Small tissue-culture and electronics laboratories need a place where one seated person can work in clean air. The product is a horizontal laminar flow clean bench: filtered air sweeps from the back over the working surface and out at the open front. It protects the work, not the person.

The bench stands in a row of seated benches. It is moved between rooms by hand and must stay put when parked. Colleagues must be able to see in from both sides. Surfaces are wiped with 70% ethanol, and the inside is disinfected by ultraviolet light between jobs, never while the air or the working light is on. Service staff need quick access to the electrics from the front, with the mains cut as they open it. The room is at 10 to 40 °C.

| Need | Target or limit |
|---|---|
| Yearly volume | 600 |
| Factory cost | at most 1,500 US dollars |
| Bay width, moving parts in any position | 1,800 mm |
| Doorway, passed end first | 900 x 2,000 mm |
| Clear working space, width x depth x height | at least 1,150 x 450 x 400 mm |
| Working surface, level with its neighbours | 730 mm, within 15 |
| Knee room under it | at least 580 mm high |
| Air cleanliness | ISO 14644-1 class 5 |
| Mean air speed, fresh filter | at least 0.5 m/s at the top setting |
| Load on the working surface | 500 N anywhere |
| Load on a foot support | 200 N |
| Mass | at most 180 kg |
| Stability | does not tip on a 10° slope |
| Supply | 110 V, 60 Hz, by an IEC 60320 C14 inlet |
| Outlet inside, within reach | NEMA 5-15 |
| Current, outlet in use | at most 10 A |
| Opening the service access | one hand, at most 50 N; stays open |

---

**What the room and the air demand**

A clear space 1,150 wide, with margin for lamps and an outlet, leads to 1,300 between the walls and 516 from worktop to ceiling. At 0.6 m/s that takes 1.3 x 0.516 x 0.6 = 0.40 m³/s, or about 1,450 m³/h. For class 5 air I choose an H14 filter, and a seal that lets nothing past it.

The other load cases are 500 N in the middle or at a front corner of the worktop, 200 N on the foot rail, and all of this with the bench's weight on three wheels of an uneven floor.

**Where the bulky things go**

| Choice | Taken | Alternative | Why it loses |
|---|---|---|---|
| Blowers | above the plenum | under the worktop | 730 - 580 leaves 150 mm; a scroll is 260 high |
| | | behind the filter | a scroll is 250 deep; 747 + 250 = 997 mm will not pass a 900 door |
| Number | two, 400 either side of the middle | one through the same 250 x 104 outlet | 15.5 m/s instead of 7.7: 144 Pa of jet instead of 36, against about 120 Pa of clean filter to spread it |
| Filter | put in from the rear | put in from the front | 250 Pa x 1.26 x 0.52 m = 164 N would push it off its seat |
| Electrics | on a sloping bulkhead over the opening | in a box at the side | facing the front, it takes 246 mm and fills the bay (1,460 + 246 + 83 of castor swing = 1,789 mm); flat on the wall, it opens toward the next bench |
| Stand | bolted frames | one weldment | it would ship a void of 1,460 x 700 x 525 mm |

**A cabinet of one gauge**

The cabinet has about 9.5 m² of sheet. At 2 mm instead of 1.2 it would gain 9.5 x 0.8 x 7.85 = 60 kg and break the mass limit, so 1.2 mm is the gauge and folds give the stiffness. The side walls are hollow and 80 thick. They hold two panes each, and the right one a closed run for the mains from the inlet at the rear to the switch at the front.

Cost keeps stainless sheet to the worktop, where spills land, and to the small inlet plate. The worktop's front edge is bent round a 20 mm inside radius for the forearms. Four hat-section channels 63.8 high carry it. With 500 N in the middle of one, 500 x 1,300 / 4 = 162,500 N mm gives 39 MPa and 0.7 mm of sag. Their crowns face down, so no cut edge meets the knees.

**Sealing the filter**

The 1,260 x 520 filter passes a rear opening of 1,270 x 528 and stands in two corner guides. Two clamp bars, each on eight M5 studs, press its frame forward until their feet lie on the seat. That squeezes the gasket from 8 to 5 mm without any judgement by the fitter. The rear panel closes on foam tape with 12 screws, and ribs hold it flat between them.

In front stands a 1 mm perforated sheet with 4,992 holes of 6 mm, 21% open. It guards the filter paper and evens the stream for an estimated 12 Pa.

**Safe electrics at the front**

The cover hangs on two hinges and two gas struts. As it lifts, a plunger switch in the wall cuts both poles. A guard covers the power board. On that board, whose components are not drawn, the ultraviolet lamp is to be fed only through the rest contacts of the fan and light relays, and a 5 A fuse is to limit the outlet.

**Standing and rolling**

The stand is 40 x 40 x 1.5 tube: two end frames, a rear frame against sideways sway, and a foot frame, joined by M8 screws. Four more hold the cabinet. Castors of 100 mm, rated at 180 kg each, sit close to the corners, and the front two have brakes.

**Materials and processes at 600 a year**

Press tools and large moulds would not pay back at this volume, so most pieces need only a cutting file and standard bending tools.

| Pieces | Material | Process | What it asks of the shape |
|---|---|---|---|
| Walls, plenum, ceiling, cover, ribs | DC01 | laser, bend, weld, powder coat | one gauge and radius for most, relief at sharp corners |
| Grille, diffuser | DC01 | turret punch, level, coat | webs of 5 and 6 mm, plain margins |
| Lattice | DX51D | turret punch, level | 10 mm webs |
| Worktop | 304 | laser, bend, polish | large nose radius |
| Clamp bars, board guard | DX51D | laser, bend | no coating after |
| Stand | S235 tube | saw, drill, weld, coat | stock section, access holes |
| Panes | soda-lime glass | cut, toughen | no holes |
| Bezel, keys | ABS V0 | injection moulding | draft, small tools |
| Prefilter; blower gaskets | felt; foam | laser; die cutting | flat outlines |

Blowers, filter, lamps, castors, hinges, struts, switches, outlet, inlet and the plate about ramps are bought.

**Order of assembly**

1. Weld the walls, plenum, ceiling, back, intake frame and channels; coat.
2. Bond the panes and worktop; caulk the plenum.
3. Lower the blowers through the roof openings; fit lamps, power board and wiring.
4. Stand the filter in its guides, clamp it and close the rear panel.
5. Tip the diffuser in under the lamps; lay lattice, prefilter and grille on top.
6. Hang the cover and clip on the struts.
7. Bolt the stand together and set the cabinet on it.

**Check against the brief**

| Target | Verdict |
|---|---|
| Cost | not costed; served by coated sheet of one gauge, stock tube, bought units and small moulds |
| Bay 1,800 | met: 1,465 over the switch, about 1,625 with braked castors swung out |
| Doorway | met: 747 deep, about 803 with castors swung out; 1,598 high over the hinges |
| Working space | met: about 1,210 with the outlet's lid open, 532 flat depth, 475 under the lamps |
| Surface height | met: 730 |
| Knee room | met: 665 |
| Class 5 | to be tested |
| Air speed | to be tested; 2 x 730 m³/h at 250 Pa gives 0.60 m/s, and a clean filter with the other losses needs about 185 Pa |
| Worktop load | met by the castors, with at most about 161 kg on one rated at 180 (below), and over a channel, at 39 MPa of DC01's 140; the 1.2 mm sheet across a channel's 68 mm opening, and the nose, which overhangs the front one by more than 30 mm, are to be worked out and tested |
| Foot load | met: 200 x 1,339 / 4 = 67,000 N mm gives 24 MPa of S235's 235; the castors bear it on an uneven floor too (below) |
| Mass | met as drawn: 158 kg; to be checked with the shutter, which may add 180 - 158 = 22 kg |
| 10° slope | to be tested; with wheels swung inward the base is still 560 mm deep |
| Supply, outlet | met: C14; NEMA 5-15R, about 100 mm behind the front edge |
| Current | to be tested: 420 W / 110 V + 5 A = 8.8 A if the motors' power factor is near 1 |
| Cover | to be tested; estimated at 17 N at most, and 11 N to start it down from open |
| Staying put | missed on a 10° ramp (below) |
| View from both sides | met: 358 x 358 mm of clear glass in each wall |
| Ultraviolet light only with air and working light off | not shown: the board's circuit is still to be drawn |
| Ethanol | met by 304 and glass; coat, ABS and PC to be tested |
| 10 to 40 °C | to be tested: heat of motors and board, force of the struts |

With both loads on, the bench weighs 158 + 51 + 20 = 229 kg, on average 57 kg a castor on a level floor. On an uneven floor two castors on a diagonal can carry nearly all of it, about 115 kg each. Even on a level floor, with the 500 N at a front corner and the 200 N below it, that castor carries roughly 158 / 4 + 49 + 12 = 100 kg. On an uneven floor it can carry about 158 / 2 + 51 + 20 = 150 kg, and half of the shutter's 22 kg (below) would make it 161. A 65 mm castor rated at 75 kg would be overloaded in all these cases but the average, so I take 100 mm ones with aluminium hubs, rated at 180 kg. They are 35 mm taller, and the legs are 665 - 140 = 525 mm long to keep the worktop at 730.

Weak spots that can hurt someone, and that I do not accept:
- Nothing senses a person at the open front while the ultraviolet lamp burns; it stays on until a timer or a key ends it. The front needs a shutter that blocks this light, with a switch that lets the lamp burn only while it is shut; it adds some mass and cost. Until then, safe disinfection is missed. Still to be worked out are the shutter's guides, its place while one works, the gaps at its edges, and the switch with its wiring. The model below lacks the shutter, and must not be released without it.
- The brakes' drag, estimated at 170 N together, is less than the 269 N pull of a 10° slope. Parked on a ramp that steep, the bench would roll away. A plate on the cover, to the left of the keys, forbids parking it on a ramp, but does not hold it. The rear castors need brakes too, for about 340 N in all, to be worked out and tested; the model has none there yet.

Weak spots that I accept:
- A filter frame 1 mm off size changes the gasket's squeeze from 37.5% to 25 or 50%.
- As the filter loads toward 250 Pa, the top speed falls below 0.6 m/s.
- The blowers' bushes damp hum but do not isolate unbalance.
- The diffuser's ribs cover 2.4 mm of its outermost rows of holes.

design.py (build123d, millimetres) builds the pieces and their assembly, and ends with product, the parts list, where each made piece names the folder of its shop programs. Its other words: bodies: what moves as one, the first standing still; joins: how the copies of a body hold; joints: a tree, each at 0 in the pose drawn; after: joints that move first; stops: copies that meet at the end of a range; loops: pins that close a linkage; followers: pushed along until they touch; springs: their two ends; cables: drawn only; order: each copy with the way it comes from, and how far; show: about six seconds of the product at work; pushed: stays until it is moved on; in_place: wound, tied or threaded where it sits; carries: the load of its use; yearly: how many are made in a year; spec: the ratings, loads, sizes and flows of such a product; turn: leaves its place by turning. Part 1 of 3:

FILE: design.py
"""Horizontal laminar flow clean bench on a wheeled stand. The back is at y = 0, the user sits at -y."""

from itertools import pairwise
from math import cos, radians, sqrt, tan

from build123d import *


# Cabinet
WIDTH, DEPTH, HEIGHT = 1460, 737, 1585
WALL = 80
INSIDE = WIDTH - 2 * WALL
BASE, WORKTOP, CEILING = 665, 730, 1246
SLOPE = 7  # of the front, degrees
T, R = 1.2, 1.2  # sheet and inner bend radius
HEAVY = 2  # sheet of brackets and clamps
GAP = 0.1  # at welded edges
RELIEF = 13  # under the walls' sharp corner, room for the brake's punch
NOSE_R = 20
UPSTAND, UPSTAND_Y = 10, -174  # the worktop's spill lip behind the diffuser
CHANNEL_Y, CHANNEL_W, CHANNEL_H, BRIM = (-250, -382, -514, -646), 70, WORKTOP - T - BASE, 15  # under the worktop
APRON_Z = 1170  # lower edge of the sheet that closes the cover's back
WINDOW, WINDOW_Y, WINDOW_Z = 378, -382, 986
BEAD_W, BEAD_H, GLASS, TAPE, PANE_ROOM = 58, 10, 5, 1, 2  # how the panes are held
PANE, PANE_R = WINDOW - 2 * PANE_ROOM, 2

# Air path
GRILLE_L, GRILLE_W, GRILLE_Y = INSIDE - 2, 518, -310
GRILLE_HOLE, GRILLE_PITCH, GRILLE_ROW = 10, 15, 13
FIELD, DIAMOND = 32, 14  # rows to each of the three fields, and from its middle to the plain band
BAR_X = FIELD // 2 * GRILLE_ROW
STANDOFF, FLEECE, PEG_HOLE = 8, 6, 7.5  # the grille's standoffs peg the prefilter all round
LATTICE_HOLE, LATTICE_PITCH, LATTICE_COUNT = 54, 64, (6, 7)  # under each field of the prefilter
LEDGE = HEIGHT - STANDOFF  # top of the frame under the prefilter
DECK, SEAT = 1275, -158  # top and front of the plenum
LIP, JAMB = 26, 15  # the rim that the rear panel closes on
PANEL_H, SEAL, SEAL_SQUEEZED = CEILING - BASE - 1, 4, 2.8
RIB_X, RIB_Y, RIB_FOOT, RIB_D = 630, 258, 20, 35  # inside the rear panel
SEAT_RIB = 5  # under the filter, a third long rib backs the seat at the clamp's studs
FILTER_L, FILTER_H, FILTER_D, FILTER_RIM, FILTER_Z = 1260, 520, 50, 20, 980
GASKET, GASKET_SQUEEZED = 8, 5
FILTER_PLAY, CAULK = 2, 4  # round the filter; the bead in the plenum's seams
CLAMP_L, CLAMP_STUD = 1200, 16  # the bars, and from the filter's edge to their studs
CLAMP_PITCH, CLAMP_COUNT = 160, 8  # studs to each bar
DUCT_L, DUCT_W, FLANGE_L, FLANGE_W = 250, 104, 312, 140  # blower outlet
PAD, PAD_SQUEEZED = 6, 4  # blower gasket
MOUNT_X, MOUNT_Y, BUSH_D, BUSH_NECK = 142, -172, 15, 10  # the blower's feet, from the outlet, and its rubber bushes
MOUNT_Z, BUSH_H = CEILING + T + CHANNEL_H - DECK, 2 * PAD_SQUEEZED + HEAVY
WHEEL_AT = (0, -88, 135)  # blower wheel, from the outlet
DIFFUSER_Y, DIFFUSER_T = -178, 1
DIFFUSER_L, DIFFUSER_H = INSIDE - 2, CEILING - WORKTOP - 2
MESH_HOLE, MESH_PITCH, MESH_ROW, MESH_COLUMNS, MESH_ROWS = 6, 12, 10.4, 104, 48
MESH_X = -(MESH_COLUMNS - 0.5) * MESH_PITCH / 2
MESH_RIB = 12  # from the diffuser's edges to its ribs
TAB_HOLE = 15  # from the wall to the diffuser's screws

# Cover and controls
COVER_D, COVER_L, BEVEL_L, BEVEL_D, SEAM = 70, 433, 40, 30, 1.5
FINGER_LIP = 25  # turned in at the cover's lower edge, where it laps the apron
PLUNGER, PLUNGER_TRAVEL = 9, (-2, 7)  # of the cover's interlock switch, from where the shut cover holds it
HINGE_X, HINGE_L, LEAF_T, PIN_Z, LEAF_HOLES = 682, 50, 6, 7, (15, 16)
STRUT_L, OPEN = 265, 86.4  # the struts fully out, and the cover's angle there
STRUT_X, STRUT_TOP, STRUT_FOOT, STRUT_EYE, BALL_RISE = 609, 75, 245, 51, 9
BRACKET_L, BRACKET_TAB, DOUBLER_W, DOUBLER_Y = 290, 60, 60, 35  # they spread the struts' push over the sheet
BEZEL_L, BEZEL_W, BEZEL_H, BEZEL_RIM, BEZEL_UNDER, OVERLAY = 172, 80, 4, 2, 1.5, 0.5
SCREEN_X, KEY_X, KEY_D, POWER_KEY_D, KEY_PLAY, KEY_FOOT = -37, 43, 16, 20, 0.6, -0.3
LENS_L, LENS_W = 74, 60
KEYS = [(KEY_X, 0)] + [(KEY_X + x, y) for y in (20, -20) for x in (-19, 19)]  # power, fan, timer, light, UV
BOSSES = [(x, y) for x in (-79, 6.5, 79) for y in (-33, 33)]
SLEEVE, BOARD_T, TACT_H, TACT_TRAVEL = 10, 1.6, 13, 0.25
BOARD_Z = -T - SLEEVE  # face of the control board, from the cover's face
CONTROL_L, CONTROL_W, HEADER_X = 170, 78, SCREEN_X - 30
POWER_L, POWER_W, POWER_STANDOFF = 190, 120, 8
POWER_HOLES = [(x, y) for x in (-90, 20, 90) for y in (-55, 55)]
GUARD_W, GUARD_L, GUARD_H, GUARD_FOOT, GUARD_SLOT = 210, 220, 40, 18, 11
TERMINAL_X = {"UV": -78, "light": -58, "low": -38, "mid": -18, "high": 2, "return": 29, "outlet": 47, "mains": 68}  # the first pole of each pair
TAP_POLES = {"low": (0, 1), "mid": (1, 0), "high": (0, 1), "return": (0, 1)}  # each blower has a pole of its own at each speed
TERMINAL_Y, POLE, RIBBON, SENSOR, PANEL_RIBBON = -52, 7.5, (-40, 48), (35, 36), (-20, 30)
UV_L, UV_Y, UV_DROP, LED_L, LED_Y, BALLAST_L = 895, -330, 28, 1150, -600, 150
G13 = 12.7  # between the UV lamp's pins
ROCK, ROCKER_R, SWITCH_TABS = 20, 8.3, 5.5  # the main switch's swing, its rocker, and the pitch of its tabs
STALK_W, STALK_L, TOGGLE_D, TOGGLE_TIP, TOGGLE_WIRE, TOGGLE_SPRING = 4.6, 8.5, 3, 1, 0.4, 5.5  # under the rocker, its plunger and spring as fitted
BLADE_DROP, BLADE_TILT, BLADE_T, EAR_Y, EAR_H, CHAMBER = 11.5, 8, 0.5, 3.3, 4.4, 13  # the contact blade and its room

# Stand
TUBE, TUBE_WALL, TUBE_R = 40, 1.5, 3
STAND_D, STAND_Z, FOOT_D = 700, 140, 430
LEG = BASE - STAND_Z
NUT_HEAD, STEM_WASHER, STEM_PLATE = 0.6, 2.5, 4  # rivet nut; under and inside the rail at a castor
END_X = (WIDTH - TUBE) / 2
LINK_X = END_X - TUBE - NUT_HEAD
LOW_Z, MID_Z, UPPER_Z = STAND_Z + TUBE / 2, STAND_Z + LEG / 2, BASE - 60
POST_BOLT, TOP_BOLT, FOOT_BOLT_Y, STEM_Y = 160, 250, (-130, -350), 310  # either side of the middle, but for the foot frame's
ACCESS = 25  # capped holes for the key
TYRE_D, TYRE_W, TRAIL = 100, 30, 30
AXLE = Vector(TRAIL, 0, TYRE_D / 2 - STAND_Z + STEM_WASHER)  # from the castor's seat
PEDAL_PIN, PEDAL_LIFT = Vector(56, 0, -30), 35
BITE = 0.5  # of the brake's shoe in the tread
LATCH_W, LATCH_T, LATCH_STEM, LUG = 18, 4, 6, 2.5  # the pedal's latch and the lugs that guide it
LATCH_WIRE, LATCH_COIL, LATCH_SPRING = 2.2, 12, 24  # its spring as fitted
TOOTH, HEEL = Vector(-9, 0, 0).rotate(Axis.Y, PEDAL_LIFT / 2), Vector(-7, 0, 8.3)  # from the pedal's pin, as thick as the latch
NOSE_X = TOOTH.X - sqrt(LATCH_T**2 - TOOTH.Z**2)  # from the pin: the latch's nose, the front lug, and the spring's two seats
LUG_X = HEEL.rotate(Axis.Y, -PEDAL_LIFT).X - LATCH_T / 2
COLLAR_X = LUG_X - 2 * LUG - 1
SPRING_X = COLLAR_X - LATCH_SPRING

CLEAR = {3: 3.4, 4: 4.5, 5: 5.5, 6: 6.6, 8: 9, 12: 13}  # holes for screws,
LOOSE = {4: 5.2, 5: 5.8, 8: 10}  # for screws that go into a weldment,
CLINCH = {3: 4.2, 4: 5.4, 5: 6.4, 6: 8.7}  # for self-clinching nuts
COLLAR = {8: 10.5, 12: 14.8}  # for the centring collars of DIN 929 weld nuts
STUD = 5  # self-clinching, the largest for this sheet
RIVET, STANDOFF_D = 11, 7.1  # for M8 rivet nuts and self-clinching M4 standoffs
GROMMET, LEAD_GROMMET, TIE_R, TIE_Z, TIE_HOLE = 20, 8, 3.2, 6, 4.8  # for the wiring
SIDES = (1, -1)  # right, left
UP, DOWN = (Align.CENTER, Align.CENTER, Align.MIN), (Align.CENTER, Align.CENTER, Align.MAX)


def front(z):
    return -DEPTH + (z - BASE) * tan(radians(SLOPE))


def on(point, normal, x_dir=None):
    return Plane(point, x_dir=x_dir, z_dir=normal).location


def grid(place, x, y, z=0):
    return [place * Pos(i * x, j * y, z) for i in SIDES for j in SIDES]


# Places. At a screw the origin is on the sheet that holds the thread, and z points to the head.
FRONT = Pos(0, front(HEIGHT), HEIGHT) * Rot(90 - SLOPE, 0, 0)  # y up the slope, z out of it
BEHIND = Pos(0, 0, -T) * Rot(180, 0, 0)  # a nut on the sheet's far side
WINDOWS = [on((s * (WIDTH - WALL) / 2, WINDOW_Y, WINDOW_Z), (1, 0, 0), (0, 1, 0)) for s in SIDES]
GLAZING = [w * Rot(a, 0, 0) * Pos(0, 0, BEAD_W / 2) for w in WINDOWS for a in (0, 180)]
GRILLE = Pos(0, GRILLE_Y, LEDGE)
GRILLE_HOLES = [(x, s * 251) for x in (-640, -325, 0, 325, 640) for s in SIDES] + [(s * x, y) for s in SIDES for x, y in ((640, 0), (BAR_X, 82.5), (BAR_X, -82.5))]
FIELDS = [Pos(i * 2 * BAR_X, 0) for i in (-1, 0, 1)]
GRILLE_SCREWS = [GRILLE * Pos(p) for p in GRILLE_HOLES]
REAR = on((0, -T, BASE + PANEL_H / 2), (0, 1, 0), (-1, 0, 0))
REAR_HOLES = [Pos(x, s * (PANEL_H / 2 - 14)) for s in SIDES for x in range(-630, 631, 252)]
REAR_SCREWS = [REAR * p for p in REAR_HOLES]
INSIDE_REAR = REAR * Pos(0, 0, SEAL_SQUEEZED) * Rot(180, 0, 0)
FILTER = on((0, SEAT + T, FILTER_Z), (0, 1, 0), (-1, 0, 0))
CLAMPS, CLAMP_HOLES = [FILTER * Rot(0, 0, a) * Pos(0, FILTER_H / 2 + CLAMP_STUD) for a in (0, 180)], GridLocations(CLAMP_PITCH, 0, CLAMP_COUNT, 1).locations
CLAMP_STUDS = [c * p for c in CLAMPS for p in CLAMP_HOLES]
GUIDES = [FILTER * Pos(0, -FILTER_H / 2, FILTER_D / 2) * Rot(0, a, 0) * Pos(FILTER_L / 2 + FILTER_PLAY, 0) for a in (180, 0)]
TAP = Pos(0, -78, DECK)
DUCTS = [TAP * Pos(s * 400, 0) for s in SIDES]
FLANGE_HOLES, FOOT_HOLES = grid(Pos(), MOUNT_X, 40), [Pos(s * MOUNT_X, MOUNT_Y, MOUNT_Z) for s in SIDES]
DECK_STUDS, RAIL_STUDS = ([d * p for d in DUCTS for p in places] for places in (FLANGE_HOLES, FOOT_HOLES))
BLOWER_STUDS = DECK_STUDS + RAIL_STUDS
RAIL = TAP * Pos(0, MOUNT_Y, MOUNT_Z) * Rot(180, 0, 0)
DIFFUSER = on((0, DIFFUSER_Y + DIFFUSER_T, (WORKTOP + CEILING) / 2), (0, -1, 0), (1, 0, 0))
MESH_Y = [(j - (MESH_ROWS - 1) / 2) * MESH_ROW for j in range(MESH_ROWS)]
TAB_Y = (MESH_Y[5], MESH_Y[-6])
DIFFUSER_HOLES = [(s * (INSIDE / 2 - TAB_HOLE), y) for s in SIDES for y in TAB_Y]
TABS = [DIFFUSER * Pos(-s * INSIDE / 2, y) * Rot(0, 0, 90 - 90 * s) for s in (-1, 1) for y in TAB_Y]
DIFFUSER_SCREWS = [tab * Pos(TAB_HOLE, 0) for tab in TABS]
INLET = on(((WIDTH - WALL) / 2, 0, BASE + 41), (0, 1, 0), (-1, 0, 0))
PLATE_HOLES, INLET_HOLES = grid(Pos(), 27, 29), [Pos(s * 20, 0, T) for s in SIDES]
PLATE_SCREWS, INLET_SCREWS = [INLET * p for p in PLATE_HOLES], [INLET * p for p in INLET_HOLES]
OUTLET = on((INSIDE / 2, -635, 835), (-1, 0, 0), (0, -1, 0))
LID_PIN = Vector(0, 35, 11)
HOLDERS = [on((s * (UV_L + 1) / 2, UV_Y, CEILING), (0, 0, -1), (s, 0, 0)) for s in SIDES]
LED = on((0, LED_Y, CEILING), (0, 0, -1), (1, 0, 0))
BALLAST = FRONT * Pos(-300, -170)
HOLDER_HOLE, LED_HOLES, BALLAST_HOLES = Pos(20, 0), [Pos(s * (LED_L / 2 + 8), 0) for s in SIDES], [Pos(s * (BALLAST_L / 2 + 8), 0) for s in SIDES]
LAMP_SCREWS = [h * HOLDER_HOLE for h in HOLDERS] + [LED * p for p in LED_HOLES] + [BALLAST * p for p in BALLAST_HOLES]
LAMP_LEADS = [h * Pos(42, 0) for h in HOLDERS] + [LED * Pos(LED_L / 2 + 30, 0)]
POWER = FRONT * Pos(400, -140)
POWER_SCREWS = [POWER * Pos(p) for p in POWER_HOLES]
GUARD, GUARD_HOLES = POWER * Pos(0, -20), grid(Pos(), GUARD_W / 2 + 10, GUARD_L / 2 - 20)
GUARD_SCREWS = [GUARD * p for p in GUARD_HOLES]
GROMMETS = [FRONT * Pos(p) for p in (((WIDTH - WALL) / 2, -200), (245, -295), (200, -260))]  # to the wall, the blowers and the lamps
UNDER_COVER = Pos(0, 0, COVER_D - T) * Rot(180, 0, 0)
CLIPS = [FRONT * Pos(x, -50) * side for side in (Pos(), UNDER_COVER) for x in (680, 540, 250)]
TIES = [FRONT * Pos(x, -292) for x in (335, 375, 410, 447, 472)]  # for the lamps, each blower, the outlet and the mains
INTERLOCK = FRONT * Pos(685, -380)
STRIKER = FRONT * Pos(WIDTH / 2 - T, -380, PLUNGER)
EARTHS = [INLET * Pos(0, 0, -75)]  # straight behind the inlet's opening, where a socket spanner reaches it
EARTHS += [FRONT * Pos(p) * Rot(0, 0, a) for p, a in (((662, -335), 90), ((540, -130), 90), ((245, -220), -90))]  # for the outlet, cover and blowers
EARTHS += [on((480, CHANNEL_Y[0] + CHANNEL_W / 2, BASE + 30), (0, 1, 0), (1, 0, 0)), on((625, UPSTAND_Y - 14, WORKTOP - T), (0, 0, -1), (-1, 0, 0))]  # for and on the worktop
EARTHS += [FRONT * Pos(500, -120) * UNDER_COVER]
HINGES = [Pos(s * HINGE_X, front(HEIGHT) - SEAM / 2, HEIGHT) for s in SIDES]
LEAVES = HINGES + [h * Rot(0, 0, 180) for h in HINGES]  # on the walls, then on the cover
HINGE_SCREWS = [leaf * Pos(s * LEAF_HOLES[0], LEAF_HOLES[1]) for leaf in LEAVES for s in SIDES]
PANEL = Pos(0, -226, COVER_D)  # on the cover
SWITCH = on((WIDTH / 2, -282, 42), (1, 0, 0), (0, 0, -1))
TOGGLE, BLADE = Rot(180 + ROCK / 2, 0, 0), Pos(0, 0, -BLADE_DROP) * Rot(-BLADE_TILT, 0, 0)  # in the switch, which is off
TACTS = [FRONT * PANEL * Pos(x, y, BOARD_Z) for x, y in KEYS]
BRACKETS = [FRONT * Pos(s * STRUT_X - BALL_RISE, -STRUT_FOOT) for s in SIDES]
BRACKETS += [FRONT * Pos(s * STRUT_X - BALL_RISE, -STRUT_TOP) * UNDER_COVER for s in SIDES]
EYE = on((0, 0, STRUT_EYE), (1, 0, 0))
EYES = [b * EYE for b in BRACKETS]
STRUT_WAY = (EYES[0].position - EYES[2].position).normalized()
STRUT_ENDS = [on(e.position, (1, 0, 0), STRUT_WAY * s) for e, s in zip(EYES, (-1, -1, 1, 1))]
ENDS, LINKS = ([on((s * x, 0, 0), (1, 0, 0), (0, 1, 0)) for s in SIDES] for x in (END_X, LINK_X))
REAR_UPRIGHT = [Pos(-TUBE / 2, MID_Z) * Rot(0, 0, 90) * Rot(0, a, 0) for a in (0, 180)]
IN_TUBE = TUBE / 2 - TUBE_WALL  # bolts bear on the inside of the tube's wall
LINK_BOLTS = [on((s * (LINK_X + IN_TUBE), y, z), (-s, 0, 0)) for s in SIDES for y, z in [(-TUBE / 2, MID_Z + k * POST_BOLT) for k in SIDES] + [(y, LOW_Z) for y in FOOT_BOLT_Y]]
TOP_BOLTS = [on((s * END_X, k * TOP_BOLT - STAND_D / 2, BASE - TUBE_WALL), (0, 0, -1)) for s in SIDES for k in SIDES]
CASTORS = [Pos(s * END_X, k * STEM_Y - STAND_D / 2, STAND_Z - STEM_WASHER) * Rot(0, 0, -90) for k in (-1, 1) for s in SIDES]  # front pair first
LATCH = Pos(PEDAL_PIN) * Rot(0, 90, 0)  # in a braked castor; z points the way its spring pushes
LATCHES = [c * LATCH for c in CASTORS[:2]]


def holes(places, d, depth=4):
    with Locations(*places):
        Hole(d / 2, depth)


def cutout(places, length, width, r=3, depth=4):
    with BuildSketch(*[Plane(p) for p in places]) as shape:
        RectangleRounded(length, width, r)
    extrude(shape.sketch, depth, both=True, mode=Mode.SUBTRACT)


def beside(points, d):
    """The line through the points, moved d to its left."""
    p = [Vector(q) for q in points]
    left = [(b - a).normalized().rotate(Axis.Z, 90) for a, b in pairwise(p)]
    return [q + (u + v) * d / (1 + u.dot(v)) for q, u, v in zip(p, left[:1] + left, left + left[-1:])]


def folded(points, length, plane=Plane.YZ, t=T, radii=None):
    """A sheet bent along the points, with the metal on their left."""
    with BuildPart() as sheet:
        with BuildSketch(plane):
            with BuildLine():
                FilletPolyline(beside(points, t / 2), radius=[r + t / 2 for r in radii or [t] * (len(points) - 2)])
            trace(line_width=t)
        extrude(amount=length / 2, both=True)
    return sheet.part


def plate(length, width, t, places=(), d=0, opening=None, r=0):
    """A flat piece on z = 0, with holes or one opening."""
    with BuildPart() as flat:
        with BuildSketch():
            RectangleRounded(length, width, r) if r else Rectangle(length, width)
            if opening:
                Rectangle(*opening, mode=Mode.SUBTRACT)
        extrude(amount=t)
        if places:
            holes(places, d, 2 * t)
    return flat.part


def perforated(width, edges, punched, t):
    """A plate with thousands of holes (x, y, d), put together row by row between the edges."""
    faces, x = [], width / 2
    for y0, y1 in pairwise(edges):
        rims = [Wire.make_circle(d / 2, Plane((u, v, 0))) for u, v, d in punched if y0 < v < y1]
        row = Solid.extrude(Face(Wire.make_polygon([(-x, y0), (x, y0), (x, y1), (-x, y1)]), rims), (0, 0, t))
        near, *rest, far = row.faces().sort_by(Axis.Y)
        faces += rest + [near] * (y0 == edges[0]) + [far] * (y1 == edges[-1])
    return Solid(Shell(faces))


def turned(*profile):
    with BuildPart() as part:
        with BuildSketch(Plane.XZ):
            Polygon(*profile, align=None)
        revolve(axis=Axis.Z)
    return part.part


# Cabinet. Its sheets are drawn where they stand in the weldment.

WALL_OUTLINE = [(0, BASE), (0, HEIGHT), (front(HEIGHT), HEIGHT), (-DEPTH, BASE)]


def wall_outline(inset):
    return beside([WALL_OUTLINE[-1], *WALL_OUTLINE, WALL_OUTLINE[0]], inset)[1:-1]


def skin(side):
    """Outer face of a side wall: a pan whose four flanges meet for welding."""
    root, inner = wall_outline(T + R), wall_outline(T + GAP)
    with BuildPart() as pan:
        with BuildSketch():
            Polygon(*root, align=None)
        extrude(amount=T)
        for (a, b), (c, d), relief in zip(pairwise(root + root[:1]), pairwise(inner + inner[:1]), (0, 0, 0, RELIEF)):
            way = (b - a).normalized()
            a += way * relief
            across = way.rotate(Axis.Z, -90)
            bend = folded([(-T, 0), (T + R, 0), (T + R, WALL)], (b - a).length, Plane((a + b) / 2, across, -way))
            add(bend.split(Plane(a, z_dir=across)))
            with Locations(on((c + d) / 2 + across * (GAP + T / 2) + (0, 0, WALL), (0, 0, 1), way)):
                Box((d - c).length, T, WALL - T - R, align=DOWN)
    with BuildPart() as wall:
        add(Plane.YZ.offset(-WIDTH / 2) * pan.part)
        if side > 0:
            mirror(about=Plane.YZ, mode=Mode.REPLACE)
            cutout([INLET], 48, 38)
            holes(PLATE_SCREWS, CLINCH[4])
            holes(GROMMETS[:1], GROMMET)
            cutout([INTERLOCK], 14, 32, 0.5)
        cutout(WINDOWS, WINDOW, WINDOW, R, WALL)
        holes(HINGE_SCREWS[:4], CLINCH[5])
        holes(TOP_BOLTS, COLLAR[8])
    return wall.part


def make_right_skin():
    return skin(1)


def make_left_skin():
    return skin(-1)


def lining(side):
    with BuildPart() as sheet:
        with BuildSketch(Plane.YZ.offset(side * INSIDE / 2)):
            Polygon(*wall_outline(T + GAP), align=None)
        extrude(amount=side * T)
        cutout(WINDOWS, WINDOW, WINDOW, R, WALL)
        if side > 0:
            cutout([OUTLET], 46, 46, 1)
    return sheet.part


def make_right_lining():
    return lining(1)


def make_left_lining():
    return lining(-1)


def make_reveal():
    """Two sides of a window opening, between skin and lining."""
    half = WINDOW / 2
    return folded([(-half, half), (half, half), (half, -half - T)], WALL - 2 * T, Plane.XY)


def make_bead():
    """Four of these channels follow each other round the reveal, and carry a pane on each side."""
    edge, web = -WINDOW / 2, -WINDOW / 2 + BEAD_H
    return folded([(edge, -BEAD_W / 2), (web, -BEAD_W / 2), (web, BEAD_W / 2), (edge, BEAD_W / 2)], WINDOW - BEAD_H - R, Plane.YZ.offset((BEAD_H - R) / 2))


def make_pane():
    return plate(PANE, PANE, GLASS, r=PANE_R)  # toughened after cutting


def make_plenum():
    """Floor, filter seat and blower deck in one sheet, with two lips for the rear panel."""
    with BuildPart() as box:
        add(folded([(-T, CEILING - LIP - 1), (-T, DECK), (SEAT, DECK), (SEAT, BASE), (-T, BASE), (-T, BASE + LIP)], INSIDE))
        cutout([FILTER], FILTER_L - 2 * FILTER_RIM, FILTER_H - 2 * FILTER_RIM)
        cutout(DUCTS, DUCT_L, DUCT_W)
        holes(REAR_SCREWS, STANDOFF_D)
        holes(CLAMP_STUDS + DECK_STUDS, STUD)
        holes([TAP], CLINCH[5])
    return box.part


def make_ceiling():
    """Front of the roof, the sloping bulkhead that carries the electrics, and the work area's ceiling."""
    rim = GRILLE_Y - GRILLE_W / 2 - 1
    with BuildPart() as sheet:
        add(folded([(rim, HEIGHT - 15), (rim, HEIGHT), (front(HEIGHT), HEIGHT), (front(CEILING), CEILING), (SEAT, CEILING), (SEAT, CEILING + 20)], INSIDE))
        holes(LAMP_SCREWS + GUARD_SCREWS, CLINCH[4])
        holes(LAMP_LEADS, LEAD_GROMMET)
        holes(POWER_SCREWS, CLINCH[3])
        holes(GROMMETS[1:], GROMMET)
        holes(TIES, TIE_HOLE)
    return sheet.part


def make_apron():
    """Carries the bulkhead on down to the cover's lip, and so parts the electrics from the work area."""
    return folded([(front(CEILING) + 20, CEILING), (front(CEILING), CEILING), (front(APRON_Z), APRON_Z), (front(APRON_Z) + 10, APRON_Z)], INSIDE)


def make_back():
    rim = GRILLE_Y + GRILLE_W / 2 + 1
    return folded([(0, CEILING), (0, HEIGHT), (rim, HEIGHT), (rim, HEIGHT - 15)], INSIDE)


def make_jamb():
    return folded([(0, -JAMB), (0, 0), (-JAMB, 0)], PANEL_H - 2 * LIP, Plane.XZ)


def make_intake_frame():
    with BuildPart() as frame:
        Box(INSIDE, GRILLE_W + 2, T, align=DOWN)
        cutout(FIELDS, 2 * BAR_X - 36, GRILLE_W - 60, 5)
        holes([Pos(p) for p in GRILLE_HOLES], STANDOFF_D)
    return frame.part


def make_lattice():
    """Carries the prefilter against the suction, and lifts out with it to give way to the blowers."""
    with BuildPart() as lattice:
        add(plate(GRILLE_L, GRILLE_W, T, [Pos(p) for p in GRILLE_HOLES], PEG_HOLE))
        cutout([field * p for field in FIELDS for p in GridLocations(LATTICE_PITCH, LATTICE_PITCH, *LATTICE_COUNT)], LATTICE_HOLE, LATTICE_HOLE)
    return lattice.part


def make_channel():
    """A hat section: its crown faces the knees, and its cut edges lie against the worktop."""
    half = [(CHANNEL_W / 2 + BRIM, CHANNEL_H), (CHANNEL_W / 2 - T, CHANNEL_H), (CHANNEL_W / 2 - T, T)]
    return folded(half + [(-y, z) for y, z in half[::-1]], INSIDE)


def make_blower_rail():
    with BuildPart() as rail:
        add(make_channel())
        holes([RAIL.inverse() * p for p in RAIL_STUDS], STUD)
    return rail.part


def make_filter_guide():
    """A corner for the filter to stand in, which centres its gasket on the seat."""
    return folded([(0, 60), (0, 0), (-28, 0)], FILTER_D, Plane.XY, HEAVY)


def make_diffuser_tab():
    with BuildPart() as tab:
        add(folded([(TAB_HOLE + 10, 0), (0, 0), (0, -16)], 24, Plane.XZ))
        holes([Pos(TAB_HOLE, 0)], CLINCH[4])
    return tab.part


def make_worktop():
    lip = [(SEAT, WORKTOP + UPSTAND), (UPSTAND_Y, WORKTOP + UPSTAND), (UPSTAND_Y, WORKTOP)]
    nose = [(front(WORKTOP), WORKTOP), (-DEPTH, BASE), (CHANNEL_Y[-1] - CHANNEL_W / 2 - 1, BASE)]  # returned as far as the first channel
    return folded(lip + nose, INSIDE - 1, radii=[R, R, NOSE_R, R])


def grille_holes():
    """(across, along) of the intake holes: three fields, each with a plain diamond band."""
    rows = [(j, abs((j + FIELD // 2) % FIELD - FIELD // 2)) for j in range(-3 * FIELD // 2, 3 * FIELD // 2 + 1) if abs(j) != FIELD // 2]
    return [(i * GRILLE_PITCH / 2, j * GRILLE_ROW) for j, off in rows for i in range(-FIELD + j % 2, FIELD + 1, 2) if abs(i) + off != DIAMOND]


def make_grille():
    punched = [(x, y, GRILLE_HOLE) for x, y in grille_holes()] + [(y, x, CLEAR[4]) for x, y in GRILLE_HOLES]
    edges = [-GRILLE_L / 2] + [(j + 0.5) * GRILLE_ROW for j in range(-3 * FIELD // 2, 3 * FIELD // 2)] + [GRILLE_L / 2]
    return perforated(GRILLE_W, edges, punched, T)


def make_diffuser():
    punched = [(MESH_X + (i + j % 2 / 2) * MESH_PITCH, y, MESH_HOLE) for j, y in enumerate(MESH_Y) for i in range(MESH_COLUMNS)]
    punched += [(x, y, LOOSE[4]) for x, y in DIFFUSER_HOLES]
    edges = [-DIFFUSER_H / 2] + [y + MESH_ROW / 2 for y in MESH_Y[:-1]] + [DIFFUSER_H / 2]
    return perforated(DIFFUSER_L, edges, punched, DIFFUSER_T)


def rib(length, foot, depth):
    return folded([(0, depth), (0, 0), (foot, 0)], length)


def make_diffuser_rib():
    return rib(DIFFUSER_L - 8, MESH_RIB, 16)


def make_long_rib():
    return rib(2 * (RIB_X - RIB_FOOT - 1), RIB_FOOT, RIB_D)


def make_short_rib():
    """With the long ribs, it holds the rear panel flat on its seal between the screws."""
    return rib(2 * RIB_Y, RIB_FOOT, RIB_D)


def make_earth_tab():
    return rib(30, 20, 52)


def make_prefilter():
    return plate(GRILLE_L, GRILLE_W, FLEECE, [Pos(p) for p in GRILLE_HOLES], PEG_HOLE)


def make_rear_panel():
    return plate(INSIDE - 2, PANEL_H, T, REAR_HOLES, LOOSE[4], r=2)


def make_inlet_plate():
    with BuildPart() as sheet:
        add(plate(72, 76, T, PLATE_HOLES, CLEAR[4], opening=(27.5, 32), r=2))  # cut-out for a fused IEC 60320 C14 inlet
        holes(INLET_HOLES, CLINCH[3])
    return sheet.part


def make_filter_clamp():
    """With its foot drawn down on the seat, its toe has squeezed the filter's gasket by three eighths."""
    toe, web = GASKET_SQUEEZED + FILTER_D, FILTER_PLAY - CLAMP_STUD
    with BuildPart() as clamp:
        add(folded([(-CLAMP_STUD - 16, toe), (web, toe), (web, 0), (12, 0)], CLAMP_L, t=HEAVY))
        holes(CLAMP_HOLES, LOOSE[STUD])
    return clamp.part


def make_guard():
    """Keeps fingers off the power board while the cover is up; the leads leave by a slot under each end."""
    half, end = [(GUARD_W / 2 + GUARD_FOOT, 0), (GUARD_W / 2, 0), (GUARD_W / 2, GUARD_H)], GUARD_L / 2
    with BuildPart() as guard:
        add(folded([(-x, z) for x, z in half] + half[::-1], GUARD_L - 2 * R, Plane.XZ))
        add(folded([(-end, GUARD_SLOT), (-end, GUARD_H), (end, GUARD_H), (end, GUARD_SLOT)], GUARD_W - 2 * R))
        holes(GUARD_HOLES, CLEAR[4])
    return guard.part


def make_blower_gasket():
    return plate(FLANGE_L, FLANGE_W, PAD, FLANGE_HOLES, BUSH_D + 0.5, opening=(DUCT_L, DUCT_W), r=4)


# Cover and control panel, drawn on the sloping front

COVER_PATH = [(-SEAM * tan(radians(SLOPE)), SEAM), (-COVER_D * tan(radians(SLOPE)), COVER_D), (BEVEL_L - COVER_L, COVER_D), (-COVER_L, COVER_D - BEVEL_D), (-COVER_L, SEAM)]


def make_cover():
    with BuildPart() as cover:
        add(folded(COVER_PATH[:-1] + [(-COVER_L, SEAM + T + R)], WIDTH))
        add(folded([(-COVER_L, 10), (-COVER_L, SEAM), (FINGER_LIP - COVER_L, SEAM)], WIDTH - 44))
        cutout([PANEL * Pos(SCREEN_X, 0)], 73, 62)
        cutout([PANEL * Pos(KEY_X, 0)], 60, 62)
        holes([PANEL * Pos(p) for p in BOSSES], 6.6)
        holes([FRONT.inverse() * p for p in HINGE_SCREWS[4:]], CLEAR[5])
    return cover.part


def cover_end(side):
    with BuildPart() as end:
        with BuildSketch(Plane.YZ) as profile:
            Polygon(*beside(COVER_PATH, T + GAP), align=None)
            fillet(profile.vertices().sort_by(Axis.Y)[2:], R)
        extrude(amount=WIDTH)
        add(folded([(WIDTH / 2 - 20, SEAM), (WIDTH / 2, SEAM), (WIDTH / 2, COVER_D)], 3 * COVER_L, Plane.XZ), mode=Mode.INTERSECT)
        if side > 0:
            holes([SWITCH], 20)
            cutout([SWITCH * Pos(0, 10)], 2.2, 2.2, 0.3)  # for the switch's key
        else:
            mirror(about=Plane.YZ, mode=Mode.REPLACE)
    return end.part


def make_right_cover_end():
    return cover_end(1)


def make_left_cover_end():
    return cover_end(-1)


def make_striker():
    return folded([(-55, 0), (0, 0), (0, 20)], 24, Plane.XZ, HEAVY)  # presses the interlock switch


def make_hinge_doubler():
    return plate(2 * (WIDTH / 2 - T - GAP - HINGE_X), DOUBLER_W, HEAVY, [Pos(s * LEAF_HOLES[0], LEAF_HOLES[1] - DOUBLER_Y) for s in SIDES], CLINCH[5])


def make_strut_bracket():
    with BuildPart() as bracket:
        add(folded([(-40, 15), (-40, 0), (-2 * HEAVY, 0)], BRACKET_L, Plane.XZ.offset(BRACKET_TAB - BRACKET_L / 2), HEAVY))
        add(folded([(-10, 0), (0, 0), (0, STRUT_EYE + 12)], BRACKET_TAB, Plane.XZ, HEAVY))
        holes([EYE], CLINCH[6])
    return bracket.part


def key_holes():
    holes([Pos(KEYS[0])], POWER_KEY_D + KEY_PLAY, 2 * BEZEL_H)
    holes([Pos(p) for p in KEYS[1:]], KEY_D + KEY_PLAY, 2 * BEZEL_H)


def make_bezel():
    with BuildPart() as bezel:
        with BuildSketch():
            RectangleRounded(BEZEL_L, BEZEL_W, 3.5)
        extrude(amount=BEZEL_H, taper=2)
        cutout([Pos()], BEZEL_L - 2 * BEZEL_RIM, BEZEL_W - 2 * BEZEL_RIM, 1.5, BEZEL_UNDER)
        cutout([Pos(0, 0, BEZEL_H)], BEZEL_L - 2 * BEZEL_RIM, BEZEL_W - 2 * BEZEL_RIM, 1.5, OVERLAY)
        cutout([Pos(SCREEN_X, 0)], 62, 48, 1)
        key_holes()
        with Locations(*BOSSES):  # for 2.9 tapping screws; short of the board, so that they clamp the sleeves
            add(turned((1.2, BOARD_Z + 0.3), (2.9, BOARD_Z + 0.3), (3.05, BEZEL_UNDER), (1.08, BEZEL_UNDER)))
        underside = bezel.faces().filter_by_position(Axis.Z, BEZEL_UNDER - GAP, BEZEL_UNDER + GAP).sort_by(SortBy.AREA)[-1]
        fillet(underside.outer_wire().edges() + underside.edges().filter_by(lambda e: e.is_closed and e.radius < KEY_D / 4), 0.6)
    return bezel.part


def make_overlay():
    with BuildPart() as film:
        add(plate(BEZEL_L - 2 * BEZEL_RIM - 0.4, BEZEL_W - 2 * BEZEL_RIM - 0.4, OVERLAY, r=1.5))
        cutout([Pos(SCREEN_X, 0)], LENS_L, LENS_W)
        key_holes()
    return film.part


def make_screen_window():
    return plate(LENS_L - 0.4, LENS_W - 0.4, OVERLAY, r=3)


def make_key(d=KEY_D):
    """Three crush ribs grip the 3.5 button of a tactile switch. Its rim is captive under the bezel, with play."""
    r, button, rim, top = d / 2, BOARD_Z + TACT_H, BEZEL_UNDER - KEY_PLAY, BEZEL_H + 1
    with BuildPart() as key:
        add(turned((0, button), (1.85, button), (1.85, button - 5), (3.1, button - 5), (3.2, button), (r - 1.5, button), (r - 1.4, KEY_FOOT), (r + 1.5, KEY_FOOT), (r + 1.5, rim), (r, rim), (r - 0.1, top), (0, top)))
        fillet(key.edges().sort_by(Axis.Z)[-1], 0.8)
        fillet(key.edges().filter_by_position(Axis.Z, button - GAP, button + GAP).sort_by(SortBy.RADIUS)[1:], 0.6)
        with Locations((0, 0, button)), PolarLocations(2.1, 3):
            Cylinder(0.5, 4, align=DOWN)
    return key.part


def make_power_key():
    return make_key(POWER_KEY_D)


def make_control_board():
    return plate(CONTROL_L, CONTROL_W, BOARD_T, [Pos(p) for p in BOSSES], 3.2)


def make_power_board():
    return plate(POWER_L, POWER_W, BOARD_T, [Pos(p) for p in POWER_HOLES], 3.2)


# Stand. Each tube lies along x, with the short side of its mitres toward +y.


def tube(length, mitred=(), drilled=()):
    """mitred: ends (1, -1); drilled: (x, the way that the wall faces, d)."""
    with BuildPart() as bar:
        with BuildSketch(Plane.YZ):
            RectangleRounded(TUBE, TUBE, TUBE_R)
            offset(amount=-TUBE_WALL, mode=Mode.SUBTRACT)
        extrude(amount=length / 2, both=True)
        for s in mitred:
            split(bisect_by=Plane((s * (length - TUBE) / 2, 0, 0), z_dir=(-s, -1, 0)))
        for x, way, d in drilled:
            holes([on(Vector(x, 0, 0) + Vector(way) * TUBE / 2, way)], d)
    return bar.part


def bolted(places, way, d=CLEAR[8]):
    """A bolt's hole in one wall, and the hole for its key in the other."""
    return [hole for x in places for hole in ((x, way, d), (x, -Vector(way), ACCESS))]


def make_top_rail():
    return tube(STAND_D, SIDES, bolted((-TOP_BOLT, TOP_BOLT), (0, -1, 0), LOOSE[8]))


def bottom_rail(side):
    return tube(STAND_D, SIDES, [(s * STEM_Y, (0, -1, 0), CLEAR[12]) for s in SIDES] + [(y + STAND_D / 2, (0, 0, -side), RIVET) for y in FOOT_BOLT_Y])


def make_right_bottom_rail():
    return bottom_rail(1)


def make_left_bottom_rail():
    return bottom_rail(-1)


def make_castor_plate():
    """Lies in the rail, from wall to wall, under the castor's weld nut."""
    return plate(50, TUBE - 2 * TUBE_R, STEM_PLATE, [Pos()], COLLAR[12])


def make_front_leg():
    return tube(LEG, SIDES)


def make_rear_leg():
    return tube(LEG, SIDES, [(s * POST_BOLT, (0, 0, -1), RIVET) for s in SIDES])


def make_post():
    return tube(LEG, (), bolted((-POST_BOLT, POST_BOLT), (0, 0, 1)))


def make_cross_rail():
    return tube(2 * LINK_X - TUBE)


def make_foot_rail():
    return tube(2 * LINK_X + TUBE, SIDES)


def make_foot_arm():
    return tube(FOOT_D - TUBE, (-1,), bolted([y + (FOOT_D + TUBE) / 2 for y in FOOT_BOLT_Y], (0, -1, 0)))


# Bought units


def across(at):
    return Locations(Pos(at) * Rot(90, 0, 0))


def make_castor_head():
    with BuildPart() as head:
        add(turned((0, 25), (6, 25), (6, -8), (22, -8), (28, -12), (28, -17), (6, -17), (6, -20.1), (10, -20.1), (10, -22), (0, -22)))  # M12 stem
        with BuildSketch():
            RegularPolygon(19 / 2, 6, major_radius=False)
        extrude(amount=-8)
    return head.part


def make_castor_fork(braked=False):
    top, inner = -17.2, TYRE_W / 2 + 3
    with BuildPart() as fork:
        with BuildSketch(Plane.XZ):
            Polygon((-22, top), (-14, -42), (TRAIL - 8, AXLE.Z - 6), (TRAIL + 10, AXLE.Z), *([(42, -40), (PEDAL_PIN.X, -37), (PEDAL_PIN.X, -23), (46, top)] if braked else [(34, top)]), align=None)
            with Locations((AXLE.X, AXLE.Z)):
                Circle(10.5)
            if braked:
                with Locations((PEDAL_PIN.X, PEDAL_PIN.Z)):
                    Circle(7.5)
        extrude(amount=inner + 2.5, both=True)
        with Locations((0, 0, top - 2.5)):
            Box(200, 2 * inner, 100, align=DOWN, mode=Mode.SUBTRACT)
        with Locations((0, 0, top)):
            Cylinder(30, 2.5, align=DOWN)
            Hole(6.1, 5)
        with across(AXLE):
            Cylinder(4, 2 * inner + 20)
        with BuildSketch(*[Plane.XZ.offset(s * (inner + 5)) for s in SIDES]):
            with Locations((AXLE.X, AXLE.Z)):
                RegularPolygon(6.5, 6, major_radius=False)
        extrude(amount=2.5, both=True)
        if braked:
            with across(PEDAL_PIN):
                Cylinder(2.5, 2 * inner + 8)
            with Locations(*[(PEDAL_PIN.X + x, 0, top) for x in (LUG_X, SPRING_X)]):  # lugs for the latch
                Box(LUG, 2 * inner, 18, align=(Align.MAX, Align.CENTER, Align.MAX))
            with Locations(LATCH * Pos(0, 0, LUG_X)):
                Box(LATCH_T + 0.2, LATCH_W + 0.2, 2 * LUG, mode=Mode.SUBTRACT)
            holes([LATCH * Pos(0, 0, SPRING_X)], LATCH_STEM + 0.2)
    return fork.part


def make_brake_latch():
    """A round-nosed bolt, which its spring presses on the pedal's tooth."""
    stem, collar, tail = LATCH_STEM / 2, LATCH_COIL / 2, SPRING_X - 2 * LUG
    with BuildPart() as latch:
        with BuildSketch(Plane.XZ):
            with Locations((0, NOSE_X)):
                Circle(LATCH_T / 2)
                Rectangle(LATCH_T, NOSE_X - COLLAR_X - LUG, align=(Align.CENTER, Align.MAX))
        extrude(amount=LATCH_W / 2, both=True)
        add(turned((0, tail), (stem, tail), (stem, COLLAR_X), (collar, COLLAR_X), (collar, COLLAR_X + LUG), (0, COLLAR_X + LUG)))
    return latch.part


def make_castor_hub():
    with BuildPart() as hub:
        with across(AXLE):
            add(turned(*[(r, s * z) for s in SIDES for r, z in [(4.1, 17.8), (11, 17.8), (11, 11), (37.5, 11), (37.5, 15), (41.5, 15)][::s]]))
    return hub.part


def make_castor_tyre():
    with BuildPart() as tyre:
        with across(AXLE):
            Cylinder(TYRE_D / 2, TYRE_W)
            fillet(tyre.edges().filter_by(GeomType.CIRCLE), 7)
            Hole(41.5)
    return tyre.part

def make_castor_pedal():
    """Trodden down: its shoe is in the tread, its tooth past the latch, and its heels under the fork's crown. Lifted, they meet the front lug."""
    to_tyre, half = AXLE - PEDAL_PIN, TYRE_W / 2 + 2.8
    with BuildPart() as pedal:
        with BuildSketch(Plane.XZ):
            with Locations((PEDAL_PIN.X, PEDAL_PIN.Z)):
                Circle(5)
                Rectangle(15, 8, align=(Align.MIN, Align.CENTER))
            tip = PEDAL_PIN + to_tyre * (1 - (TYRE_D / 2 + 3 - BITE) / to_tyre.length)
            SlotArc(Edge.make_line((PEDAL_PIN.X, PEDAL_PIN.Z), (tip.X, tip.Z)), 6)
        extrude(amount=half, both=True)
        for end, start, width in ((TOOTH, -LATCH_W / 2, LATCH_W), (HEEL, -half, 8), (HEEL, half, -8)):
            with BuildSketch(Plane.XZ.shift_origin(PEDAL_PIN).offset(start)):
                SlotArc(Edge.make_line((0, 0), (end.X, end.Z)), LATCH_T)
            extrude(amount=width)
        with Locations(Pos(PEDAL_PIN + (11, 0, 8)) * Rot(0, 68, 0)):
            add(folded([(-1, 5), (0, 0), (44, 0), (50, -6)], 42, Plane.XZ, 2))
            with Locations(*[(x, 0, 2) for x in (9, 15, 21)]):
                Box(2.5, 28, 2)
        with across(PEDAL_PIN):
            Hole(2.6)
    return pedal.part


def make_moving_leaf():
    quarter = HINGE_L / 4
    with BuildPart() as leaf:
        with Locations((0, 6.3, 0)):
            Box(HINGE_L, HINGE_L / 2 - 6.3, LEAF_T, align=(Align.CENTER, Align.MIN, Align.MIN))
        chamfer(leaf.edges().group_by(Axis.Z)[-1].sort_by(Axis.Y)[1:], 2)
        with BuildSketch(Plane.YZ.offset(-1.5 * quarter), Plane.YZ.offset(quarter / 2)):
            Rectangle(8, LEAF_T, align=(Align.MIN, Align.MIN))
            with Locations((0, PIN_Z)):
                Circle(6)
                Circle(2.55, mode=Mode.SUBTRACT)
        extrude(amount=quarter / 2 - 0.1, both=True)
        with Locations(*[(s * LEAF_HOLES[0], LEAF_HOLES[1], LEAF_T) for s in SIDES]):
            CounterSinkHole(2.75, 5.6, counter_sink_angle=90)
    return leaf.part


def make_fixed_leaf():
    with BuildPart() as leaf:
        add(make_moving_leaf())
        with Locations(Pos(0, 0, PIN_Z) * Rot(0, 90, 0)):
            Cylinder(2.5, HINGE_L + 2)
            with Locations((0, 0, -HINGE_L / 2 - 0.4)):
                Cylinder(3.5, 1.2)
    return leaf.part


def make_ball_stud():
    with BuildPart() as stud:
        add(turned((0, -10), (3, -10), (3, 0), (6.5, 0), (6.5, 1.2), (2.1, 1.2), (2.1, BALL_RISE), (0, BALL_RISE)))  # M6, with a flange
        with BuildSketch(Plane.XY.offset(1.2)):
            RegularPolygon(4, 6, major_radius=False)
        extrude(amount=3)
        with Locations((0, 0, BALL_RISE)):
            Sphere(4)
    return stud.part


def strut_half(*profile):
    with BuildPart() as half:
        with Locations((0, 0, BALL_RISE + 1.6)):
            Cylinder(6.5, 8)
        with Locations(Pos(0, 0, BALL_RISE) * Rot(0, 90, 0)):
            add(turned((0, 5), (4, 5), (4, 16), *profile))
            Sphere(4.1, mode=Mode.SUBTRACT)
    return half.part


def make_strut_tube():
    return strut_half((7.5, 16), (7.5, 146), (3.1, 146), (3.1, 136), (6, 136), (6, 22), (0, 22))


def make_strut_rod():
    return strut_half((3, 16), (3, STRUT_L - 136), (5.9, STRUT_L - 136), (5.9, STRUT_L - 130), (0, STRUT_L - 130))  # its piston ends the stroke


def make_blower_scroll():
    with BuildPart() as scroll:
        with BuildSketch(Plane.YZ) as side:
            with BuildLine():
                wall = Line((DUCT_W / 2, 0), (DUCT_W / 2, 127.5))
                for r, angle in ((132.5, 90), (117.5, 90), (102.5, 90), (87.5, 30)):
                    wall = JernArc(wall @ 1, wall % 1, r, angle)
                Polyline(wall @ 1, (-DUCT_W / 2, 0), (DUCT_W / 2, 0))
            make_face()
        extrude(amount=DUCT_L / 2, both=True)
        with Locations((0, -205, 142)):
            Box(90, 40, 50)  # terminal box with the run capacitor
        extrude(offset(side.sketch, -1, mode=Mode.PRIVATE), DUCT_L / 2 - 1, both=True, mode=Mode.SUBTRACT)
        Box(FLANGE_L, FLANGE_W, HEAVY, align=UP)
        Box(DUCT_L - 2, DUCT_W - 3, 3 * HEAVY, mode=Mode.SUBTRACT)
        with Locations(*[Pos(0, MOUNT_Y, MOUNT_Z) * Rot(0, 0, a) * Pos(DUCT_L / 2, 0) for a in (0, 180)]):  # feet
            Box((FLANGE_L - DUCT_L) / 2, 30, HEAVY, align=(Align.MIN, Align.CENTER, Align.MIN))
            Box(HEAVY, 30, 65, align=(Align.MIN, Align.CENTER, Align.MIN))
        holes(FLANGE_HOLES + FOOT_HOLES, BUSH_NECK)
        with Locations(*[Pos(WHEEL_AT) * Rot(0, 90 * s, 0) * Pos(0, 0, DUCT_L / 2) for s in SIDES]):
            Hole(74, 2)
            add(turned((76, 0), (69, -3), (65, -12), (66, -12), (70, -4), (76, -1)))  # inlet ring
            Cylinder(8, DUCT_L / 2, align=DOWN)
            with PolarLocations(42, 3):
                Box(84, 12, 3, align=UP)
    return scroll.part


def make_blower_bush():
    r, neck, low, high = BUSH_D / 2, BUSH_NECK / 2, PAD_SQUEEZED, PAD_SQUEEZED + HEAVY
    return turned((3.5, 0), (r, 0), (r, low), (neck, low), (neck, high), (r, high), (r, BUSH_H), (3.5, BUSH_H))


def make_blower_ferrule():
    """The nut clamps this on the sheet; the blower touches only rubber."""
    return turned((2.7, 0), (3.5, 0), (3.5, BUSH_H), (BUSH_D / 2, BUSH_H), (BUSH_D / 2, BUSH_H + 1), (2.7, BUSH_H + 1))


def make_blower_wheel():
    with BuildPart() as wheel:
        with BuildSketch():
            with PolarLocations(73, 30):
                Rectangle(15, 1, rotation=35)  # forward-leaning blades
        extrude(amount=110, both=True)
        Cylinder(80, 2)
        Cylinder(46, 90)  # the motor's outer rotor
        with Locations((0, 0, 110), (0, 0, -111)):
            add(turned((70, 0), (80, 0), (80, 1), (70, 1)))
        Hole(8.1)
    return wheel.part


def make_hepa_filter():
    with BuildPart() as hepa:
        Box(FILTER_L, FILTER_H, FILTER_D, align=UP)
        chamfer(hepa.edges().group_by(Axis.Z)[-1], 1.5)
        cutout([Pos(), Pos(0, 0, FILTER_D)], FILTER_L - 2 * FILTER_RIM, FILTER_H - 2 * FILTER_RIM)  # the pleat pack lies below the frame
    return hepa.part


def make_uv_tube():
    with BuildPart() as lamp:
        Cylinder(12.8, UV_L)
        with Locations((0, G13 / 2), (0, -G13 / 2)):
            Cylinder(1.2, UV_L + 14)
    return lamp.part


def make_uv_holder():
    with BuildPart() as holder:
        with BuildSketch(Plane.YZ):
            Rectangle(26, UV_DROP, align=(Align.CENTER, Align.MIN))
            with Locations((0, UV_DROP)):
                Circle(13)
        extrude(amount=12)
        Box(28, 26, HEAVY, align=(Align.MIN, Align.CENTER, Align.MIN))
        holes([HOLDER_HOLE], CLEAR[4])
        holes([on((0, 0, UV_DROP), (1, 0, 0))], 14.4, 7.5)  # the pins go in through the slot, and a quarter turn clicks them into notches
        holes([on((0, s * G13 / 2, UV_DROP), (1, 0, 0)) for s in SIDES], 2.4, 7.5)
        with Locations((0, 0, UV_DROP)):
            Box(15, 2.8, 20, align=UP, mode=Mode.SUBTRACT)
    return holder.part


def make_led_batten():
    with BuildPart() as batten:
        Box(LED_L, 24, 34, align=UP)
        fillet(batten.edges().filter_by(Axis.X).group_by(Axis.Z)[-1], 11)
        add(plate(LED_L + 32, 24, HEAVY, LED_HOLES, CLEAR[4]))
    return batten.part


def make_ballast():
    with BuildPart() as ballast:
        Box(BALLAST_L, 40, 28, align=UP)
        add(plate(BALLAST_L + 32, 40, HEAVY, BALLAST_HOLES, CLEAR[4]))
    return ballast.part


def barbs(r, width):
    """Two sprung wings that catch behind the sheet."""
    with BuildSketch(Plane.XZ) as wings:
        Polygon((r - 1, -T), (r + 0.7, -T), (r - 0.2, -12), (r - 1, -12), align=None)
        mirror(about=Plane.YZ)
    extrude(wings.sketch, width / 2, both=True)


def rocker_ball(r):
    with BuildPart() as ball:
        Sphere(r)
        split(bisect_by=Plane.XY.offset(-4))
    return ball.part


def make_switch_body():
    with BuildPart() as body:
        add(turned((0, -14), (9.85, -14), (9.85, 0), (11.5, 0), (11.5, 1), (10.5, 2), (0, 2)))
        barbs(9.85, 4)
        with Locations((0, 9.85)):
            Box(1.8, 2, 6, align=DOWN)  # key
        for angle in (0, -ROCK):  # the rocker's back lands on one of two floors
            add(Rot(angle, 0, 0) * rocker_ball(ROCKER_R + 0.2), mode=Mode.SUBTRACT)
        holes([Rot(0, 90, 0)], 2.1, ROCKER_R + 1)
        Box(6, 14, CHAMBER, align=DOWN, mode=Mode.SUBTRACT)
        with Locations(*[(0, y, -14) for y in (-SWITCH_TABS, 0, SWITCH_TABS)]):
            Box(4.8, 0.8, 8, align=DOWN)
        with BuildSketch(Plane.YZ):  # the supply tab's contact, the load tab's edge, and an insulating rest
            for y in (-SWITCH_TABS, 0, EAR_Y):
                Polygon((y - 0.4, -CHAMBER), (y + 0.4, -CHAMBER), *[(u, -BLADE_DROP - abs(u) * tan(radians(BLADE_TILT))) for u in (y + 0.4, y, y - 0.4)], align=None)
        extrude(amount=2.4, both=True)
        with Locations(*[(s * 2, 0, -CHAMBER) for s in SIDES]):  # prongs in the blade's notches
            Box(0.8, 0.8, 2.5, align=UP)
    return body.part


def make_switch_rocker():
    with BuildPart() as rocker:
        add(rocker_ball(ROCKER_R))
        with BuildSketch(Plane.YZ):
            Polygon((-10, 1.8), (0, 1.8), (10, 5.4), (10, 10), (-10, 10), align=None)
        extrude(amount=10, both=True, mode=Mode.SUBTRACT)
        Cylinder(1, 2 * ROCKER_R + 1.8, rotation=(0, 90, 0))  # trunnions
        with Locations(TOGGLE):
            Box(STALK_W, STALK_W, STALK_L, align=UP)
            Cylinder(TOGGLE_D / 2 + 0.05, STALK_L, align=UP, mode=Mode.SUBTRACT)
    return rocker.part


def make_rocker_plunger():
    """Slides up the tilted blade, and tips it over as it passes the edge that the blade lies on."""
    r, nose = TOGGLE_D / 2, (BLADE_DROP * cos(radians(BLADE_TILT)) - BLADE_T - TOGGLE_TIP) / cos(radians(ROCK / 2 + BLADE_TILT))
    with BuildPart() as plunger:
        with BuildSketch(Plane.XZ):
            with BuildLine():
                Polyline((0, nose + TOGGLE_TIP), (0, TOGGLE_SPRING), (r, TOGGLE_SPRING), (r, STALK_L), (TOGGLE_TIP, nose))
                CenterArc((0, nose), TOGGLE_TIP, 0, 90)
            make_face()
        revolve(axis=Axis.Z)
    return plunger.part


def make_contact_blade():
    """A seesaw on the load tab. Should it stick, the rocker's stalk takes it over by its ears."""
    with BuildPart() as blade:
        with Locations((0, EAR_Y, 0)):
            Box(4.8, EAR_Y + SWITCH_TABS + 0.8, BLADE_T, align=(Align.CENTER, Align.MAX, Align.MIN))
        with GridLocations(0, 2 * EAR_Y + BLADE_T, 1, 2):
            Box(2, BLADE_T, EAR_H, align=UP)
        with GridLocations(4, 0, 2, 1):
            Box(1, 1.1, BLADE_T, align=UP, mode=Mode.SUBTRACT)
    return blade.part


def make_interlock_body():
    with BuildPart() as body:
        Box(18, 36, 2, align=UP)
        Box(13.7, 31.7, 28, align=DOWN)
        barbs(6.85, 12)
        cutout([Pos()], 8.4, 10.4, 1, 14.2)
        with Locations(*grid(Pos(), 3.5, 10, -28)):
            Box(0.8, 6.3, 8, align=DOWN)
    return body.part


def make_interlock_plunger():
    with BuildPart() as plunger:
        with Locations((0, 0, PLUNGER)):
            Box(8, 10, PLUNGER + 12, align=DOWN)
        fillet(plunger.edges().filter_by(Axis.Z), 1)
    return plunger.part
